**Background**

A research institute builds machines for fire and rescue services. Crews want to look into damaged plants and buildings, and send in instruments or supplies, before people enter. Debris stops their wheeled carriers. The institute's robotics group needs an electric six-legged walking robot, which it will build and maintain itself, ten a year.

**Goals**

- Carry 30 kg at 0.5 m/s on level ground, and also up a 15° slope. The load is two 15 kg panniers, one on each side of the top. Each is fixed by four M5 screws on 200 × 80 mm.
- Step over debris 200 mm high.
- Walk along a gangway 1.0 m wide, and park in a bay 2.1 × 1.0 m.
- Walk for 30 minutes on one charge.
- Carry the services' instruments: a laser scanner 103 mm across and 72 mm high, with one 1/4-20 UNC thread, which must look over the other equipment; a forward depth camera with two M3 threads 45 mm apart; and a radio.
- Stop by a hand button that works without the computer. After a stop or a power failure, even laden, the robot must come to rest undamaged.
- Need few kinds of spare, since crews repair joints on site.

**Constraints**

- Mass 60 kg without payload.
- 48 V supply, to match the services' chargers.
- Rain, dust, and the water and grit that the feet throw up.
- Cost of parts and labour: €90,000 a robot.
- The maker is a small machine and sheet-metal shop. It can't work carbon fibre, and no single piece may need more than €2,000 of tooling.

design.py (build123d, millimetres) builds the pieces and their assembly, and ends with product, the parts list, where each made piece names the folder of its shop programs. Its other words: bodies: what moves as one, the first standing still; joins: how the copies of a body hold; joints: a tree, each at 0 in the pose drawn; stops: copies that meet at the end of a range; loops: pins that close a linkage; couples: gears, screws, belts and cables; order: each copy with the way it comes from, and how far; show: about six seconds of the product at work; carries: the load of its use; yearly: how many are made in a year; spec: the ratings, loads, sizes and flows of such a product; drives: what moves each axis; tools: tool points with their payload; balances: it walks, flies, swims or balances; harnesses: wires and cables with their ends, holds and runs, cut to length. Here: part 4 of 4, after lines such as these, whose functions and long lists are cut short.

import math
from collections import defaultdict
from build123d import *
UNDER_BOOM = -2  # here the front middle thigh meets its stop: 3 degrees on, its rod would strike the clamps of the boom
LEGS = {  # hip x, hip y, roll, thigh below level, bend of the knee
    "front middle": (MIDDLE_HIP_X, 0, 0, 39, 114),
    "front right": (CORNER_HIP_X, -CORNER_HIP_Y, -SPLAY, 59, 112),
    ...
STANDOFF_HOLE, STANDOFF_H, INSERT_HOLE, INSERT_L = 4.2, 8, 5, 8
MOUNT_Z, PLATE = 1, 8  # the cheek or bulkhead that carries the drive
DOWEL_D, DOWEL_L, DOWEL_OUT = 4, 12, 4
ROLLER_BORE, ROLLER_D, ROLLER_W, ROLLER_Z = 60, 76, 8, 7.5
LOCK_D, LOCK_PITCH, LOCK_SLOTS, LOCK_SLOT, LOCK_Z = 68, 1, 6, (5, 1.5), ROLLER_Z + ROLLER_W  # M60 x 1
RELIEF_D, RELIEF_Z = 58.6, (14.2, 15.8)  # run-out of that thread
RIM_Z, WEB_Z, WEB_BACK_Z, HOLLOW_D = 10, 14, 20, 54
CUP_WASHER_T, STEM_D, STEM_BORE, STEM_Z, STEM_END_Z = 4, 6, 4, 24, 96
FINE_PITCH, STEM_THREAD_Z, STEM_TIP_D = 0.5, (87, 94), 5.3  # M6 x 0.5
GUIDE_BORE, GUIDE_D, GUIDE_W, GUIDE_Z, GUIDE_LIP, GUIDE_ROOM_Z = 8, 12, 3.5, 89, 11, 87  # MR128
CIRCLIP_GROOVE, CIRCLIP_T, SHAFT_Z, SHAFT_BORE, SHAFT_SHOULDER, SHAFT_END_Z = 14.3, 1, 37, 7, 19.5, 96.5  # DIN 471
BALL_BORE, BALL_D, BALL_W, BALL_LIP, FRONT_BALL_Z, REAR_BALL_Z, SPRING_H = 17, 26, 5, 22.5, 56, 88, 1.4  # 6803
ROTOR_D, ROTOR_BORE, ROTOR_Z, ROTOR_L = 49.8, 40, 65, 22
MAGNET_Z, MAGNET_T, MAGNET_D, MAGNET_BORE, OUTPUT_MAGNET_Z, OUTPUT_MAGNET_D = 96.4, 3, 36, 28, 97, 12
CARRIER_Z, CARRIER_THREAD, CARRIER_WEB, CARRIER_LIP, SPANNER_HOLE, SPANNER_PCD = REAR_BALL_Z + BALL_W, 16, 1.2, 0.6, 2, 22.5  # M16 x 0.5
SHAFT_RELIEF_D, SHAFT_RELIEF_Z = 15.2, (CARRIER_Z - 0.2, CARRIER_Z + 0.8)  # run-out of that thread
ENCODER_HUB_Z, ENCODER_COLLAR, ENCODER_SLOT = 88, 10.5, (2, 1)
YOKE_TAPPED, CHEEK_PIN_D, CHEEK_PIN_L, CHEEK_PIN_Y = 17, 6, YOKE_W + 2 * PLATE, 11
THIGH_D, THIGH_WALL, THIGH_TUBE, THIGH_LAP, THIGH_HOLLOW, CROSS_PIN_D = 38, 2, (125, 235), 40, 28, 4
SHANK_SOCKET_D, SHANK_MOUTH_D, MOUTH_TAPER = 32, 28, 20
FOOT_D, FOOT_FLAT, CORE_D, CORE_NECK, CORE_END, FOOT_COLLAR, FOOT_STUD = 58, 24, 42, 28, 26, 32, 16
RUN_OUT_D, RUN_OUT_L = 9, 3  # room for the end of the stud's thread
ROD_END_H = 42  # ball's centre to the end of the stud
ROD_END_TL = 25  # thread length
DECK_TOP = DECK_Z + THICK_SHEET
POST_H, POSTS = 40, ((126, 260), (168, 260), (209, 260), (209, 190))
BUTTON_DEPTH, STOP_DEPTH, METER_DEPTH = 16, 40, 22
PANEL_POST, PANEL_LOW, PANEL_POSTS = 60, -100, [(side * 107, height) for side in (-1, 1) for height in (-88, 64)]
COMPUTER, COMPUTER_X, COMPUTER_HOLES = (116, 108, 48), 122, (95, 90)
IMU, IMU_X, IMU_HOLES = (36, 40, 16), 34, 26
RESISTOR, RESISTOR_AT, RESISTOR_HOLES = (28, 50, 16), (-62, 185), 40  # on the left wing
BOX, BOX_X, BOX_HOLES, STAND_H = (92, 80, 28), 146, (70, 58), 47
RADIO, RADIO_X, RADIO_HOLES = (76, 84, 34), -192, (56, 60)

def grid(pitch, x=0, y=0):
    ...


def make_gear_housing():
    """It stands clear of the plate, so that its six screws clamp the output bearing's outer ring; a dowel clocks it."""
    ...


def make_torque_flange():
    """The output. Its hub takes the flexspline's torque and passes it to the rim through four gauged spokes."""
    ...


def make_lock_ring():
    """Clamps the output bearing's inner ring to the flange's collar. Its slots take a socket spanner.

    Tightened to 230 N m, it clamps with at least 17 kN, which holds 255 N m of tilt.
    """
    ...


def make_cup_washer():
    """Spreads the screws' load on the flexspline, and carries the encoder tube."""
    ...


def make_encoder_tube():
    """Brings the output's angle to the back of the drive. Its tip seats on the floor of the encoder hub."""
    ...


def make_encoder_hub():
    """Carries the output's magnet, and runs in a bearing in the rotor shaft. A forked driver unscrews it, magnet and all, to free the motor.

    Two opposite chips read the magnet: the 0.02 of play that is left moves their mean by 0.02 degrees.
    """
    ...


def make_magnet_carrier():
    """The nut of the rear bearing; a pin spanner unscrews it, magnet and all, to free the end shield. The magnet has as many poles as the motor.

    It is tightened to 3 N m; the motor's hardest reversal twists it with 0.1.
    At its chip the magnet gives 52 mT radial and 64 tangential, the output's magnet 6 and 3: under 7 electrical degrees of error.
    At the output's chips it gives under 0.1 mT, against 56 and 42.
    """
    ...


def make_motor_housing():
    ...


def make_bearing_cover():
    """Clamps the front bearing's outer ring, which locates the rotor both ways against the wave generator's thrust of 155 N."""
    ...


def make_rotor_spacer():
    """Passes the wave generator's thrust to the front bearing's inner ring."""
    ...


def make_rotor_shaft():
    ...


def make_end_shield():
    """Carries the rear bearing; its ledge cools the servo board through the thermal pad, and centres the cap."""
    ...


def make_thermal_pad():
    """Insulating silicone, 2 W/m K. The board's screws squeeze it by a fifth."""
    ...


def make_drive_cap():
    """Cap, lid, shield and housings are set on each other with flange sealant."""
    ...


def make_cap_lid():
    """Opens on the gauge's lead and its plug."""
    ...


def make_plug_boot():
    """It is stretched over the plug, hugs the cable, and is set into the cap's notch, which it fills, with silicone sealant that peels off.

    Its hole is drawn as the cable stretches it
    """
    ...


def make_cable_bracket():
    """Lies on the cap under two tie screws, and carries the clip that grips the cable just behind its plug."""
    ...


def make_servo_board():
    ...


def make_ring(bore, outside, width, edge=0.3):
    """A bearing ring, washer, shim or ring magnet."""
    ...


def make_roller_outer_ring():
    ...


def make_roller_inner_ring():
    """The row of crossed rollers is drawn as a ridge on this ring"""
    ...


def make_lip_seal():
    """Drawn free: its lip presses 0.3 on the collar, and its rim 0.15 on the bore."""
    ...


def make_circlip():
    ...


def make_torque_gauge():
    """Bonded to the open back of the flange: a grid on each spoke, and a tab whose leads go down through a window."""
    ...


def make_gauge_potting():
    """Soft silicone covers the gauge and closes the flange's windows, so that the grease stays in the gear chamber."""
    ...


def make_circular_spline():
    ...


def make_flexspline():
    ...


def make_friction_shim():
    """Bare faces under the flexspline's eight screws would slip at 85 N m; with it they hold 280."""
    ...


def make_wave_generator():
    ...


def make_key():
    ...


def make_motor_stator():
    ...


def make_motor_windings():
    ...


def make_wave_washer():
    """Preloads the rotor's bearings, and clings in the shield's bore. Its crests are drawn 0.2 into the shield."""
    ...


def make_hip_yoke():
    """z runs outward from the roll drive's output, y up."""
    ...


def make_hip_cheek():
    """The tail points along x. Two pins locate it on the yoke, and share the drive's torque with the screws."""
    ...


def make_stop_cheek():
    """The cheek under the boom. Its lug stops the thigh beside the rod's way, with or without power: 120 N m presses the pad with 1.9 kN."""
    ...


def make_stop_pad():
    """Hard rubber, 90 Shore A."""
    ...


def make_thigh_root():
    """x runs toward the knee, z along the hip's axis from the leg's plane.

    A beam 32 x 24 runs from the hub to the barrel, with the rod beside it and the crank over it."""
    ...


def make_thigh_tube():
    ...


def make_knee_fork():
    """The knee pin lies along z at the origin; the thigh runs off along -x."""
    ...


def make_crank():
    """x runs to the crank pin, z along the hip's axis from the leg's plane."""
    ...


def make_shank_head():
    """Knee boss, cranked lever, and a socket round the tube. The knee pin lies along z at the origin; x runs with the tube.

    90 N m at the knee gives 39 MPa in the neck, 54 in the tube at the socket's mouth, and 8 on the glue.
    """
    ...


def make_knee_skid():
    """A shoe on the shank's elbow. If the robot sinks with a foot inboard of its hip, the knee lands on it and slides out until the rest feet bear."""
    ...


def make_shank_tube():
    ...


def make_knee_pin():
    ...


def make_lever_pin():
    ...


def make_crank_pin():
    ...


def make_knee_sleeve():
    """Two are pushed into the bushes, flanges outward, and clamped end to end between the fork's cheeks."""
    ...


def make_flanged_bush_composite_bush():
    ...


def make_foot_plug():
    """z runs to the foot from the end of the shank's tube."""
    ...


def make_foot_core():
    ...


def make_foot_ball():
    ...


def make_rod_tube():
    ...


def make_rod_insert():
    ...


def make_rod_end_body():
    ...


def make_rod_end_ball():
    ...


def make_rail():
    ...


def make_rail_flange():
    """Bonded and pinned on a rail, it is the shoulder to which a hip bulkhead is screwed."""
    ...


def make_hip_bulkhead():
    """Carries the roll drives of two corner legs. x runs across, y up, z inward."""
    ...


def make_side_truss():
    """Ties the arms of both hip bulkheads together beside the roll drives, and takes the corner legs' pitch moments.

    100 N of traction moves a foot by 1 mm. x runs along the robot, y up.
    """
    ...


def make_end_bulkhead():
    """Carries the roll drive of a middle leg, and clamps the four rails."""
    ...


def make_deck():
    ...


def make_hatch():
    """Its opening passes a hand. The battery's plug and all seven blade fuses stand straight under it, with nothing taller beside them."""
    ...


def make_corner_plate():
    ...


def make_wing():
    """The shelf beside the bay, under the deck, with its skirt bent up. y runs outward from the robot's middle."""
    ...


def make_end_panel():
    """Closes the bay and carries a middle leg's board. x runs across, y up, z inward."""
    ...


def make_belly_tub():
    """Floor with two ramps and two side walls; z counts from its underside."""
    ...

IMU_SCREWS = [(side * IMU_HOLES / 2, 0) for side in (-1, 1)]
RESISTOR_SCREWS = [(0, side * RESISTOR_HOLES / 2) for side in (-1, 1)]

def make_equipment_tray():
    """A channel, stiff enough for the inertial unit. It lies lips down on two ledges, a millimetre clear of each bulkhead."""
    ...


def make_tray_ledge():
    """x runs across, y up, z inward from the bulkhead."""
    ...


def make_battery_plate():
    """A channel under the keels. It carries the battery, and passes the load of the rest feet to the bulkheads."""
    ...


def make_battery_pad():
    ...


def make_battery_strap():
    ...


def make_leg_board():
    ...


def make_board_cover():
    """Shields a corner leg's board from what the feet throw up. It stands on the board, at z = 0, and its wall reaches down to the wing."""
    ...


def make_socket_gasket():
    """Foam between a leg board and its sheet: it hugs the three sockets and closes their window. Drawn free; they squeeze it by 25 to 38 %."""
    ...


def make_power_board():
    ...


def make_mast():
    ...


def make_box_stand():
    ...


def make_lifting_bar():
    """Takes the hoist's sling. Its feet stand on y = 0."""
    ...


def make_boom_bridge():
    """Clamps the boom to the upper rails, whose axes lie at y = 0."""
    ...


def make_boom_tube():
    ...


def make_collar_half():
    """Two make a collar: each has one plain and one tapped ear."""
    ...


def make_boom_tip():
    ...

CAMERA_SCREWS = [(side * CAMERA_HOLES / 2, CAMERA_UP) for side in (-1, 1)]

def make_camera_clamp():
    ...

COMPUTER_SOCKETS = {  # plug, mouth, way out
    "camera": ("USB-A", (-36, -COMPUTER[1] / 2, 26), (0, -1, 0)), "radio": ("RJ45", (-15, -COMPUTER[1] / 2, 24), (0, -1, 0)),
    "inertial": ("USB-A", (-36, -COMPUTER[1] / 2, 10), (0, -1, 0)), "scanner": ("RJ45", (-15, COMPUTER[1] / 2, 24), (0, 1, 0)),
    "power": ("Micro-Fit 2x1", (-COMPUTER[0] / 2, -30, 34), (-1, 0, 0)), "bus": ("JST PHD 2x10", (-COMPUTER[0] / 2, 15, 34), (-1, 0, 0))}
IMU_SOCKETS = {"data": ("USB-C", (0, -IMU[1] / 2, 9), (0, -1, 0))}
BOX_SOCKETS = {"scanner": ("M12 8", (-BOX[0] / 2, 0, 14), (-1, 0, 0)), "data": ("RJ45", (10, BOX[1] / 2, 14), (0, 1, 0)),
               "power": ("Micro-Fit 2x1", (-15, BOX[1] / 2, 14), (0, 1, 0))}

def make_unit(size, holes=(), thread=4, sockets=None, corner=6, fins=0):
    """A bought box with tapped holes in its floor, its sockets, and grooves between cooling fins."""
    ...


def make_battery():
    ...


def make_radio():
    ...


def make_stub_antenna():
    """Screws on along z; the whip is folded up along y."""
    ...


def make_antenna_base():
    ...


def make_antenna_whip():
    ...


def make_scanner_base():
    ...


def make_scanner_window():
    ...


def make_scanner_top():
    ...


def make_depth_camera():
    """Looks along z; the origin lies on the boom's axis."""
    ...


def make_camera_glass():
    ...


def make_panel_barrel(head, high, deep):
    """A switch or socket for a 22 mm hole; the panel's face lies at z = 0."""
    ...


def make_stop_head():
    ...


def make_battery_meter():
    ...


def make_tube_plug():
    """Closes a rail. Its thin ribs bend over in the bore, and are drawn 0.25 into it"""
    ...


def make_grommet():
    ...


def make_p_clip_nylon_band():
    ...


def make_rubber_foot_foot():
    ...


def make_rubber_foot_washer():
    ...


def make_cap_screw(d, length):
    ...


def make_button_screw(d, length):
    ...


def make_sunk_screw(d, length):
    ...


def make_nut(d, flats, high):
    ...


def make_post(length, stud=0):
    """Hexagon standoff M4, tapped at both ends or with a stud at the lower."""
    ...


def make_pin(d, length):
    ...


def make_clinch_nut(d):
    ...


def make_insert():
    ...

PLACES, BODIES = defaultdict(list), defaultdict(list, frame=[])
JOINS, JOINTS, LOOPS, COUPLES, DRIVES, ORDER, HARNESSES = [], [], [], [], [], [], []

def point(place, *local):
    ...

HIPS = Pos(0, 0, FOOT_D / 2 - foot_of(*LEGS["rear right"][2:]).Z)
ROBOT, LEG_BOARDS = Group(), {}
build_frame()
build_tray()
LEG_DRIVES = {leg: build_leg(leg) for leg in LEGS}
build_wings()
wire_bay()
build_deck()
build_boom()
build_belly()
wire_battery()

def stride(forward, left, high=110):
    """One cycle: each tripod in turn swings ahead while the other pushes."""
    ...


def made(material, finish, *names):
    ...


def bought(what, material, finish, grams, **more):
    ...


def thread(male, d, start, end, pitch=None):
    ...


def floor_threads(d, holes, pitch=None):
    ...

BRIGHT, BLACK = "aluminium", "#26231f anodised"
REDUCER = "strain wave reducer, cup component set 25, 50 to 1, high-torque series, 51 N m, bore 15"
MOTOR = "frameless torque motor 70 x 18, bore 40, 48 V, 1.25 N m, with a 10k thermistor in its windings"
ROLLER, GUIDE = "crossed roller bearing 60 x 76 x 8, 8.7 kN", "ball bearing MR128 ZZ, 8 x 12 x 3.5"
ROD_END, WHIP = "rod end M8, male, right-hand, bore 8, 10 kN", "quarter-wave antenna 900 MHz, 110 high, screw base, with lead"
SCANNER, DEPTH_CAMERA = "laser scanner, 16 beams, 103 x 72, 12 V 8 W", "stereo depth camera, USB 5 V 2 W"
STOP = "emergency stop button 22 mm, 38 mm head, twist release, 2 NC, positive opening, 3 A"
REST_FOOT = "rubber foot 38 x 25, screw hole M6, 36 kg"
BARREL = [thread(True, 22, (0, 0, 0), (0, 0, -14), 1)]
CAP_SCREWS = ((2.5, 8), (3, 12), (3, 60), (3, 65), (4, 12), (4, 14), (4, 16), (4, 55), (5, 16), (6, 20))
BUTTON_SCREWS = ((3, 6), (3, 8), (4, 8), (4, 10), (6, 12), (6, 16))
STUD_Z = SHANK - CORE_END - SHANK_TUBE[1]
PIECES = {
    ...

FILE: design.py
    **made("aluminium 7075-T6", BRIGHT, "Torque flange", "Cup washer", "Rotor shaft", "Hip yoke", "Hip cheek", "Thigh root", "Knee fork",
           "Crank", "Rod insert", "Foot plug", "Hip bulkhead", "End bulkhead", "Lock ring", "Rotor spacer", "Rail flange", "Stop cheek",
           "Magnet carrier", "Encoder hub"),
    **made("aluminium 7075-T6", BLACK, "Thigh tube", "Shank head", "Shank tube", "Rod tube"),
    **made("aluminium 6061-T6", BLACK, "Rail", "Boom tube", "Side truss"),
    **made("aluminium 5052-H32", BLACK, "Deck", "Wing", "End panel", "Belly tub", "Hatch"),
    **made("aluminium 5052-H32", BRIGHT, "Corner plate", "Equipment tray", "Battery plate", "Battery strap"),
    **made("stainless steel 303", "stainless steel", "Knee pin"),
    **made("stainless steel 420", "stainless steel", "Crank pin", "Lever pin", "Knee sleeve"),
    **made("PA12", "#4a4642 plastic", "Mast"),
    **made("PA12", "black plastic", "Box stand", "Board cover", "Knee skid"),
    **made("rubber NR", "black rubber", "Foot ball"),
    **made("rubber NBR", "black rubber", "Stop pad"),
    **made("silicone", "black rubber", "Plug boot"),
    **made("silicone", "grey rubber", "Thermal pad"),
    **made("foam", "black rubber", "Battery pad", "Socket gasket"),
    **made("FR4", "green", "Servo board", "Leg board", "Power board"),
    "Circular spline": bought(REDUCER, "cast iron", "grey steel", 210),
    "Flexspline": bought(REDUCER, "alloy steel", "bright steel", 84),
    "Wave generator": bought(REDUCER, "bearing steel", "bright steel", 126),
    "Motor stator": bought(MOTOR, "laminated silicon steel", "steel", 161),
    "Motor windings": bought(MOTOR, "copper, potted", "copper", 110),
    "Motor rotor": bought(MOTOR, "steel ring with neodymium magnets", "nickel", 113),
    "Roller bearing outer ring": bought(ROLLER, "bearing steel", "bright steel", 45),
    "Roller bearing inner ring": bought(ROLLER, "bearing steel", "bright steel", 48),
    "Rotor bearing outer ring": {"bought": "BEARING 6803"},
    "Rotor bearing inner ring": {"bought": "BEARING 6803"},
    "Encoder bearing outer ring": bought(GUIDE, "bearing steel", "bright steel", 0.6),
    "Encoder bearing inner ring": bought(GUIDE, "bearing steel", "bright steel", 0.4),
    "Knee bush": bought("flanged composite bush 15 x 17 x 9, flange 23", "mild steel strip with sintered bronze and PTFE lining",
                        "tin-plated steel", 4.81),  # sold oversize, drawn as pressed in
    "Friction shim": bought("diamond-coated friction shim for a size 25 flexspline, 40 x 20 x 0.15", "spring steel", "nickel", 1),
    "Lip seal": bought("rotary lip seal 65 x 72 x 4, NBR", "rubber NBR", "black rubber", 4),
    "Circlip": bought("shaft circlip DIN 471 15 x 1", "spring steel", "blackened steel", 0.7, flexible=True),
    "Wave washer": bought("wave spring washer 26 x 21.6 x 0.3, overlap type, sprung into its bore, free height 3.2, 40 N", "spring steel", "bright steel", 0.4, flexible=True),
    "Key": bought("parallel key DIN6885 A 5 x 5 x 10", "steel C45", "bright steel", 1.8),
    "Torque gauge": bought("foil strain gauge bridge 1000 ohm, four arms, with leads", "polyimide foil", "#b8742a plastic", 0.3, flexible=True),
    "Gauge potting": bought("neutral-cure silicone potting compound, 25 Shore A, poured", "silicone", "grey rubber", 3.4),
    "Rotor encoder magnet": bought("encoder ring magnet 36 x 28 x 3, 1.2 T, 20 poles through its thickness", "neodymium", "nickel", 9),
    "Output encoder magnet": bought("ring magnet 12 x 8 x 3, diametric", "neodymium", "nickel", 1.4),
    "Rod end body": bought(ROD_END, "zinc steel", "zinc steel", 21.7, threads=[thread(True, 8, (0, 0, -ROD_END_H), (0, 0, ROD_END_TL - ROD_END_H))]),
    "Rod end ball": bought(ROD_END, "bearing steel", "chrome", 10.3),
    "Knee washer": bought("large washer ISO7093 M6, 18 x 1.6", "stainless steel 304", "stainless steel", 2.8),
    "Lever washer": bought("large washer ISO7093 M4, 12 x 1", "stainless steel 304", "stainless steel", 0.8),
    "Jam nut": {"bought": "ISO4035 M8"},
    "Dowel": {"bought": f"ISO2338 {DOWEL_D}x{DOWEL_L}"},
    "Cheek pin": {"bought": f"ISO2338 {CHEEK_PIN_D}x{CHEEK_PIN_L}"},
    "Cross pin": {"bought": f"ISO2338 {CROSS_PIN_D}x{THIGH_D}"},
    "Sleeve pin": {"bought": f"ISO2338 {CROSS_PIN_D}x{SHANK_SOCKET_D}"},
    "Clinch standoff": {"bought": f"STANDOFF M3x{STANDOFF_H}"},
    "Clinch nut": {"bought": "CLINCH M4"},
    "Payload nut": {"bought": "CLINCH M5"},
    "Rest foot nut": {"bought": "CLINCH M6"},
    "Sunk screw M3x8": {"bought": "ISO10642 M3x8"},
    "Threaded insert": {"bought": f"INSERT M4x{INSERT_L}"},
    **{f"Cap screw M{d}x{length}": {"bought": f"ISO4762 M{d}x{length}"} for d, length in CAP_SCREWS},
    **{f"Button screw M{d}x{length}": {"bought": f"ISO7380 M{d}x{length}"} for d, length in BUTTON_SCREWS},
    "Scanner screw": bought("socket cap screw 1/4-20 UNC x 1/2", "stainless steel 304", "stainless steel", 6,
                            threads=[thread(True, 6.35, (0, 0, 0), (0, 0, -12.7), 1.27)]),
    "Deck post": bought("hexagon standoff M4 x 40, female-female, 7 across flats", "brass", "nickel", 13,
                        threads=[thread(False, 4, (0, 0, 0), (0, 0, 10)), thread(False, 4, (0, 0, POST_H), (0, 0, POST_H - 10))]),
    "Panel post": bought("hexagon standoff M4 x 60 + 8, male-female, 7 across flats", "brass", "nickel", 21,
                         threads=[thread(True, 4, (0, 0, 0), (0, 0, -8)), thread(False, 4, (0, 0, PANEL_POST), (0, 0, PANEL_POST - 10))]),
    "Panel nut": bought("panel nut M22 x 1, 25 across flats", "brass", "nickel", 4, threads=[thread(False, 22, (0, 0, 0), (0, 0, 3), 1)]),
    "Tube plug": bought("ribbed end plug for round tube 28 x 1.5", "PE", "black plastic", 2.1, flexible=True),
    "Grommet": bought("rubber grommet for a 30 mm hole, 30 x 23, 3 mm panel", "rubber", "black rubber", 4, flexible=True),
    "Cable clip": bought("nylon P-clip 6 mm, 10 wide, M4, black", "PA6", "black plastic", 0.65, flexible=True),
    "Rest foot": bought(REST_FOOT, "rubber", "black rubber", 26),
    "Rest foot washer": bought(REST_FOOT, "zinc steel", "zinc steel", 1.1),
    "Battery": bought("lithium-ion battery pack 48 V 20 Ah, 40 A, 80 A peak, with common-port protection board and wake input", "lithium cells in ABS",
                      "#1d3550 plastic", 6500),
    "Computer": bought("fanless computer 12 V 25 W, six CAN ports, 5 V inputs and outputs", "aluminium", "dark grey paint", 900, threads=floor_threads(4, grid(COMPUTER_HOLES))),
    "Inertial unit": bought("inertial measuring unit, USB 5 V 0.5 W", "aluminium", "orange paint", 50, threads=floor_threads(3, IMU_SCREWS)),
    "Braking resistor": bought("wirewound resistor 10 ohm 50 W in aluminium case, with leads", "aluminium", "brass", 55,
                               threads=floor_threads(3, RESISTOR_SCREWS)),
    "Radio": bought("Ethernet radio modem 12 V 5 W", "aluminium", "#5b5652 paint", 260,
                    threads=[*floor_threads(4, grid(RADIO_HOLES)),
                             thread(True, 6.35, (-RADIO[0] / 2, 0, RADIO[2] / 2), (-RADIO[0] / 2 - 6, 0, RADIO[2] / 2), 0.7)]),
    "Stub antenna": bought("stub antenna 2.4 GHz, SMA, folding", "TPU on brass", "black plastic", 9, threads=[thread(False, 6.35, (0, 0, 0), (0, 0, 7), 0.7)]),
    "Antenna base": bought(WHIP, "ABS on brass", "black plastic", 25, threads=floor_threads(4, [(0, 0)])),
    "Antenna whip": bought(WHIP, "stainless steel 304", "stainless steel", 5),
    "Scanner base": bought(SCANNER, "aluminium", BRIGHT, 300, threads=floor_threads(6.35, [(0, 0)], 1.27)),
    "Scanner window": bought(SCANNER, "PC", "#13261b plastic", 430),
    "Scanner top": bought(SCANNER, "aluminium", BRIGHT, 100),
    "Scanner interface box": bought("scanner interface box 12 V, Ethernet", "ABS", "black plastic", 150, threads=floor_threads(4, grid(BOX_HOLES))),
    "Depth camera": bought(DEPTH_CAMERA, "aluminium", BRIGHT, 68, threads=floor_threads(3, CAMERA_SCREWS)),
    "Camera glass": bought(DEPTH_CAMERA, "glass", "black plastic", 4),
    "Power button": bought("panel push button 22 mm, latching, short body, 5 A, with leads", "stainless steel 304", "stainless steel", 25, threads=BARREL),
    "Reset button": bought("panel push button 22 mm, momentary, 1 NO, short body, 2 A, with leads", "PA6", "black plastic", 15, threads=BARREL),
    "Charge socket": bought("charging socket 22 mm, 2 poles, 60 V 7 A, with dust cap and leads", "brass", "nickel", 25, threads=BARREL),
    "Battery meter": bought("panel voltmeter 22 mm, 8 to 100 V, with leads", "PC", "#9a96ad plastic", 25, threads=BARREL),
    "Stop button body": bought(STOP, "PA6", "yellow plastic", 40, threads=BARREL),
    "Stop button head": bought(STOP, "PA6", "red plastic", 14),
}
PIECES["Torque flange"]["threads"] = [thread(True, ROLLER_BORE, (0, 0, WEB_BACK_Z), (0, 0, RELIEF_Z[1]), LOCK_PITCH)]
PIECES["Lock ring"]["threads"] = [thread(False, ROLLER_BORE, (0, 0, 0), (0, 0, WEB_BACK_Z - LOCK_Z), LOCK_PITCH)]
PIECES["Rotor shaft"]["threads"] = [thread(True, CARRIER_THREAD, (0, 0, SHAFT_END_Z - SHAFT_Z), (0, 0, SHAFT_RELIEF_Z[1] - SHAFT_Z), FINE_PITCH)]
PIECES["Magnet carrier"]["threads"] = [thread(False, CARRIER_THREAD, (0, 0, 0), (0, 0, MAGNET_Z + CARRIER_WEB - CARRIER_Z), FINE_PITCH)]
PIECES["Encoder tube"]["threads"] = [thread(True, STEM_D, *[(0, 0, z - STEM_Z) for z in STEM_THREAD_Z[::-1]], FINE_PITCH)]
PIECES["Encoder hub"]["threads"] = [thread(False, STEM_D, (0, 0, 0), (0, 0, STEM_END_Z - 1 - ENCODER_HUB_Z), FINE_PITCH)]
PIECES["Foot plug"]["threads"] = [thread(True, 8, (0, 0, STUD_Z + FOOT_STUD), (0, 0, STUD_Z + 2.5))]
PIECES["Foot core"]["threads"] = [thread(False, 8, (0, 0, RUN_OUT_L - CORE_END), (0, 0, FOOT_STUD + 2 - CORE_END))]


def copies(name, piece):
    return [place * piece for place in PLACES[name]]


if __name__ == "__main__":
    assembly = Compound(children=[
        *copies("Gear housing", make_gear_housing()),  # Gear housing
        *copies("Torque flange", make_torque_flange()),  # Torque flange
        *copies("Torque gauge", make_torque_gauge()),  # Torque gauge
        *copies("Cup washer", make_cup_washer()),  # Cup washer
        *copies("Encoder tube", make_encoder_tube()),  # Encoder tube
        *copies("Motor housing", make_motor_housing()),  # Motor housing
        *copies("Rotor shaft", make_rotor_shaft()),  # Rotor shaft
        *copies("End shield", make_end_shield()),  # End shield
        *copies("Drive cap", make_drive_cap()),  # Drive cap
        *copies("Servo board", make_servo_board()),  # Servo board
        *copies("Circular spline", make_circular_spline()),  # Circular spline
        *copies("Flexspline", make_flexspline()),  # Flexspline
        *copies("Wave generator", make_wave_generator()),  # Wave generator
        *copies("Motor stator", make_motor_stator()),  # Motor stator
        *copies("Motor windings", make_motor_windings()),  # Motor windings
        *copies("Motor rotor", make_ring(ROTOR_BORE, ROTOR_D, ROTOR_L)),  # Motor rotor
        *copies("Roller bearing outer ring", make_roller_outer_ring()),  # Roller bearing outer ring
        *copies("Roller bearing inner ring", make_roller_inner_ring()),  # Roller bearing inner ring
        *copies("Rotor bearing outer ring", make_ring(20.3, BALL_D, BALL_W)),  # Rotor bearing outer ring
        *copies("Rotor bearing inner ring", make_ring(BALL_BORE, 19.9, BALL_W)),  # Rotor bearing inner ring
        *copies("Encoder bearing outer ring", make_ring(10.4, GUIDE_D, GUIDE_W, 0)),  # Encoder bearing outer ring
        *copies("Encoder bearing inner ring", make_ring(GUIDE_BORE, 10, GUIDE_W, 0)),  # Encoder bearing inner ring
        *copies("Magnet carrier", make_magnet_carrier()),  # Magnet carrier
        *copies("Encoder hub", make_encoder_hub()),  # Encoder hub
        *copies("Rotor encoder magnet", make_ring(MAGNET_BORE, MAGNET_D, MAGNET_T, 0)),  # Rotor encoder magnet
        *copies("Output encoder magnet", make_ring(GUIDE_BORE, OUTPUT_MAGNET_D, MAGNET_T, 0)),  # Output encoder magnet
        *copies("Gauge potting", make_gauge_potting()),  # Gauge potting
        *copies("Thermal pad", make_thermal_pad()),  # Thermal pad
        *copies("Cap lid", make_cap_lid()),  # Cap lid
        *copies("Plug boot", make_plug_boot()),  # Plug boot
        *copies("Friction shim", make_friction_shim()),  # Friction shim
        *copies("Lip seal", make_lip_seal()),  # Lip seal
        *copies("Lock ring", make_lock_ring()),  # Lock ring
        *copies("Bearing cover", make_bearing_cover()),  # Bearing cover
        *copies("Rotor spacer", make_rotor_spacer()),  # Rotor spacer
        *copies("Cable bracket", make_cable_bracket()),  # Cable bracket
        *copies("Circlip", make_circlip()),  # Circlip
        *copies("Wave washer", make_wave_washer()),  # Wave washer
        *copies("Key", make_key()),  # Key
        *copies("Dowel", make_pin(DOWEL_D, DOWEL_L)),  # Dowel
        *copies("Hip yoke", make_hip_yoke()),  # Hip yoke
        *copies("Hip cheek", make_hip_cheek()),  # Hip cheek
        *copies("Stop cheek", make_stop_cheek()),  # Stop cheek
        *copies("Stop pad", make_stop_pad()),  # Stop pad
        *copies("Cheek pin", make_pin(CHEEK_PIN_D, CHEEK_PIN_L)),  # Cheek pin
        *copies("Thigh root", make_thigh_root()),  # Thigh root
        *copies("Thigh tube", make_thigh_tube()),  # Thigh tube
        *copies("Knee fork", make_knee_fork()),  # Knee fork
        *copies("Cross pin", make_pin(CROSS_PIN_D, THIGH_D)),  # Cross pin
        *copies("Sleeve pin", make_pin(CROSS_PIN_D, SHANK_SOCKET_D)),  # Sleeve pin
        *copies("Crank", make_crank()),  # Crank
        *copies("Crank pin", make_crank_pin()),  # Crank pin
        *copies("Rod tube", make_rod_tube()),  # Rod tube
        *copies("Rod insert", make_rod_insert()),  # Rod insert
        *copies("Rod end body", make_rod_end_body()),  # Rod end body
        *copies("Rod end ball", make_rod_end_ball()),  # Rod end ball
        *copies("Jam nut", make_nut(8, 13, 4)),  # Jam nut
        *copies("Shank head", make_shank_head()),  # Shank head
        *copies("Knee skid", make_knee_skid()),  # Knee skid
        *copies("Shank tube", make_shank_tube()),  # Shank tube
        *copies("Foot plug", make_foot_plug()),  # Foot plug
        *copies("Foot core", make_foot_core()),  # Foot core
        *copies("Foot ball", make_foot_ball()),  # Foot ball
        *copies("Knee pin", make_knee_pin()),  # Knee pin
        *copies("Knee sleeve", make_knee_sleeve()),  # Knee sleeve
        *copies("Knee bush", make_flanged_bush_composite_bush()),  # Knee bush
        *copies("Knee washer", make_ring(6.4, 18, 1.6, 0)),  # Knee washer
        *copies("Lever pin", make_lever_pin()),  # Lever pin
        *copies("Lever washer", make_ring(4.3, 12, 1, 0)),  # Lever washer
        *copies("Rail", make_rail()),  # Rail
        *copies("Rail flange", make_rail_flange()),  # Rail flange
        *copies("Tube plug", make_tube_plug()),  # Tube plug
        *copies("Hip bulkhead", make_hip_bulkhead()),  # Hip bulkhead
        *copies("Side truss", make_side_truss()),  # Side truss
        *copies("End bulkhead", make_end_bulkhead()),  # End bulkhead
        *copies("End panel", make_end_panel()),  # End panel
        *copies("Panel post", make_post(PANEL_POST, PLATE)),  # Panel post
        *copies("Wing", make_wing()),  # Wing
        *copies("Deck post", make_post(POST_H)),  # Deck post
        *copies("Deck", make_deck()),  # Deck
        *copies("Hatch", make_hatch()),  # Hatch
        *copies("Corner plate", make_corner_plate()),  # Corner plate
        *copies("Lifting bar", make_lifting_bar()),  # Lifting bar
        *copies("Grommet", make_grommet()),  # Grommet
        *copies("Belly tub", make_belly_tub()),  # Belly tub
        *copies("Equipment tray", make_equipment_tray()),  # Equipment tray
        *copies("Tray ledge", make_tray_ledge()),  # Tray ledge
        *copies("Battery plate", make_battery_plate()),  # Battery plate
        *copies("Rest foot", make_rubber_foot_foot()),  # Rest foot
        *copies("Rest foot washer", make_rubber_foot_washer()),  # Rest foot washer
        *copies("Battery pad", make_battery_pad()),  # Battery pad
        *copies("Battery strap", make_battery_strap()),  # Battery strap
        *copies("Battery", make_battery()),  # Battery
        *copies("Power board", make_power_board()),  # Power board
        *copies("Leg board", make_leg_board()),  # Leg board
        *copies("Board cover", make_board_cover()),  # Board cover
        *copies("Socket gasket", make_socket_gasket()),  # Socket gasket
        *copies("Computer", make_unit(COMPUTER, grid(COMPUTER_HOLES), sockets=COMPUTER_SOCKETS, fins=10)),  # Computer
        *copies("Inertial unit", make_unit(IMU, IMU_SCREWS, 3, IMU_SOCKETS, 3)),  # Inertial unit
        *copies("Braking resistor", make_unit(RESISTOR, RESISTOR_SCREWS, 3, corner=2, fins=3)),  # Braking resistor
        *copies("Power button", make_panel_barrel(25, 2.5, BUTTON_DEPTH)),  # Power button
        *copies("Reset button", make_panel_barrel(25, 2.5, BUTTON_DEPTH)),  # Reset button
        *copies("Charge socket", make_panel_barrel(27, 6, BUTTON_DEPTH)),  # Charge socket
        *copies("Stop button body", make_panel_barrel(29.5, 11, STOP_DEPTH)),  # Stop button body
        *copies("Stop button head", make_stop_head()),  # Stop button head
        *copies("Battery meter", make_battery_meter()),  # Battery meter
        *copies("Panel nut", make_nut(22, 25, 3)),  # Panel nut
        *copies("Cable clip", make_p_clip_nylon_band()),  # Cable clip
        *copies("Mast", make_mast()),  # Mast
        *copies("Scanner base", make_scanner_base()),  # Scanner base
        *copies("Scanner window", make_scanner_window()),  # Scanner window
        *copies("Scanner top", make_scanner_top()),  # Scanner top
        *copies("Scanner screw", make_cap_screw(6.35, 12.7)),  # Scanner screw
        *copies("Box stand", make_box_stand()),  # Box stand
        *copies("Scanner interface box", make_unit(BOX, grid(BOX_HOLES), sockets=BOX_SOCKETS)),  # Scanner interface box
        *copies("Radio", make_radio()),  # Radio
        *copies("Stub antenna", make_stub_antenna()),  # Stub antenna
        *copies("Antenna base", make_antenna_base()),  # Antenna base
        *copies("Antenna whip", make_antenna_whip()),  # Antenna whip
        *copies("Boom bridge", make_boom_bridge()),  # Boom bridge
        *copies("Boom tube", make_boom_tube()),  # Boom tube
        *copies("Collar half", make_collar_half()),  # Collar half
        *copies("Boom tip", make_boom_tip()),  # Boom tip
        *copies("Camera clamp", make_camera_clamp()),  # Camera clamp
        *copies("Depth camera", make_depth_camera()),  # Depth camera
        *copies("Camera glass", make_camera_glass()),  # Camera glass
        *copies("Threaded insert", make_insert()),  # Threaded insert
        *copies("Clinch standoff", make_ring(3, STANDOFF_HOLE, STANDOFF_H, 0)),  # Clinch standoff

        *copies("Clinch nut", make_clinch_nut(4)),  # Clinch nut
        *copies("Payload nut", make_clinch_nut(5)),  # Payload nut
        *copies("Rest foot nut", make_clinch_nut(6)),  # Rest foot nut
        *copies("Sunk screw M3x8", make_sunk_screw(3, 8)),  # Sunk screw M3x8
        *copies("Cap screw M2.5x8", make_cap_screw(2.5, 8)),  # Cap screw M2.5x8
        *copies("Cap screw M3x12", make_cap_screw(3, 12)),  # Cap screw M3x12
        *copies("Cap screw M3x60", make_cap_screw(3, 60)),  # Cap screw M3x60
        *copies("Cap screw M3x65", make_cap_screw(3, 65)),  # Cap screw M3x65
        *copies("Cap screw M4x12", make_cap_screw(4, 12)),  # Cap screw M4x12
        *copies("Cap screw M4x14", make_cap_screw(4, 14)),  # Cap screw M4x14
        *copies("Cap screw M4x16", make_cap_screw(4, 16)),  # Cap screw M4x16
        *copies("Cap screw M4x55", make_cap_screw(4, 55)),  # Cap screw M4x55
        *copies("Cap screw M5x16", make_cap_screw(5, 16)),  # Cap screw M5x16
        *copies("Cap screw M6x20", make_cap_screw(6, 20)),  # Cap screw M6x20
        *copies("Button screw M3x6", make_button_screw(3, 6)),  # Button screw M3x6
        *copies("Button screw M3x8", make_button_screw(3, 8)),  # Button screw M3x8
        *copies("Button screw M4x8", make_button_screw(4, 8)),  # Button screw M4x8
        *copies("Button screw M4x10", make_button_screw(4, 10)),  # Button screw M4x10
        *copies("Button screw M6x12", make_button_screw(6, 12)),  # Button screw M6x12
        *copies("Button screw M6x16", make_button_screw(6, 16)),  # Button screw M6x16
    ])

product = {
    "name": "Six-legged walking robot",
    "yearly": 10,
    "pieces": PIECES,
    "bodies": BODIES,
    # Pins (m6 in H7) and the output bearing's rings are pressed in wet with retaining compound; screws, feet, jam nuts,
    # magnet carriers and encoder hubs are set with threadlocker. Only the press is listed
    "joins": JOINS,
    "joints": sorted(JOINTS, key=lambda joint: joint["name"].endswith("rotor")),
    "stops": [{"joint": "front middle hip", "at": UNDER_BOOM - LEGS["front middle"][3], "between": ["Thigh root-1", "Stop pad-1"]}],
    "loops": LOOPS,
    "couples": COUPLES,
    # The gait centres each stride plumb under its hip, also on a slope. Unladen at the drawn 488, a hip bears 48 N m at most and 32 rms, a knee 73 and 35.
    # It halts on all six legs, where a joint bears 34 of its rated 46.
    # A drive whose windings reach 110 C, or its bridge 115 C, has the robot lie down; 15 K higher it cuts its own current.
    "drives": DRIVES,
    "tools": [{"on": "Deck-1", "at": point(HIPS, 0, 0, DECK_TOP), "payload_kg": 30}],  # the centre of two panniers, one on each side's payload nuts
    "balances": True,
    "carries": [{"on": ["Deck-1"], "newtons": 300}],
    "order": ORDER,
    # Rails: battery, 48 V 20 Ah, 40 A, woken by the power button -> main fuse 40 A -> relays K1 and K2 in series -> six leg fuses, 15 A.
    #   The controller allows a leg 9 A from the bus while it stands and 1 A while it swings: 30 A in all. For 1 s a leg may take 18 A, and all 50.
    #   12 V 5 A from the power board's converter, ahead of the relays: computer 2.1 A, scanner 0.7 A, radio 0.5 A, relay coils 0.3 A.
    #   5 V from the computer's USB ports: camera 0.4 A, inertial unit 0.1 A. 3.3 V 0.6 A on each servo board.
    #   The "charge socket" feeds the battery 5 A through a 7 A fuse and blocking diodes.
    # Each motor (7 A rated, 18 A peak in its phases): bridge on its servo board, by its "phases", which also bring its thermistor.
    #   48 V and CAN reach that board by the leg's "trunk", the leg board and the "drive" cable. A drive works down to 12 V.
    # The encoders of a drive are chips on its servo board; its torque gauge reaches the board's amplifier by its "gauge" lead.
    # The relays' coil current runs through both contacts of the "stop button": they drop within 30 ms, whatever the computer does,
    #   and stay open until the "reset button" is pressed. They also drop when the pulses on the "computer bus" end, as they do if a drive falls silent.
    #   The drives have no brakes: once either relay is open the sink damper loads their motors, and the robot sinks at 0.6 m/s onto its rest feet.
    #   A leg whose foot is inward of its hip lands on its knee skid and slides out; the front middle thigh stops on its pad, under the boom.
    # Braking energy goes through the chopper and its slow 2 A fuse into the "braking resistor" on the left wing. There is no fan.
    "harnesses": HARNESSES,
    "show": [*stride(90, 0), *stride(0, 110)],
    "spec": {"grams": 60000, "volts": 48},
}
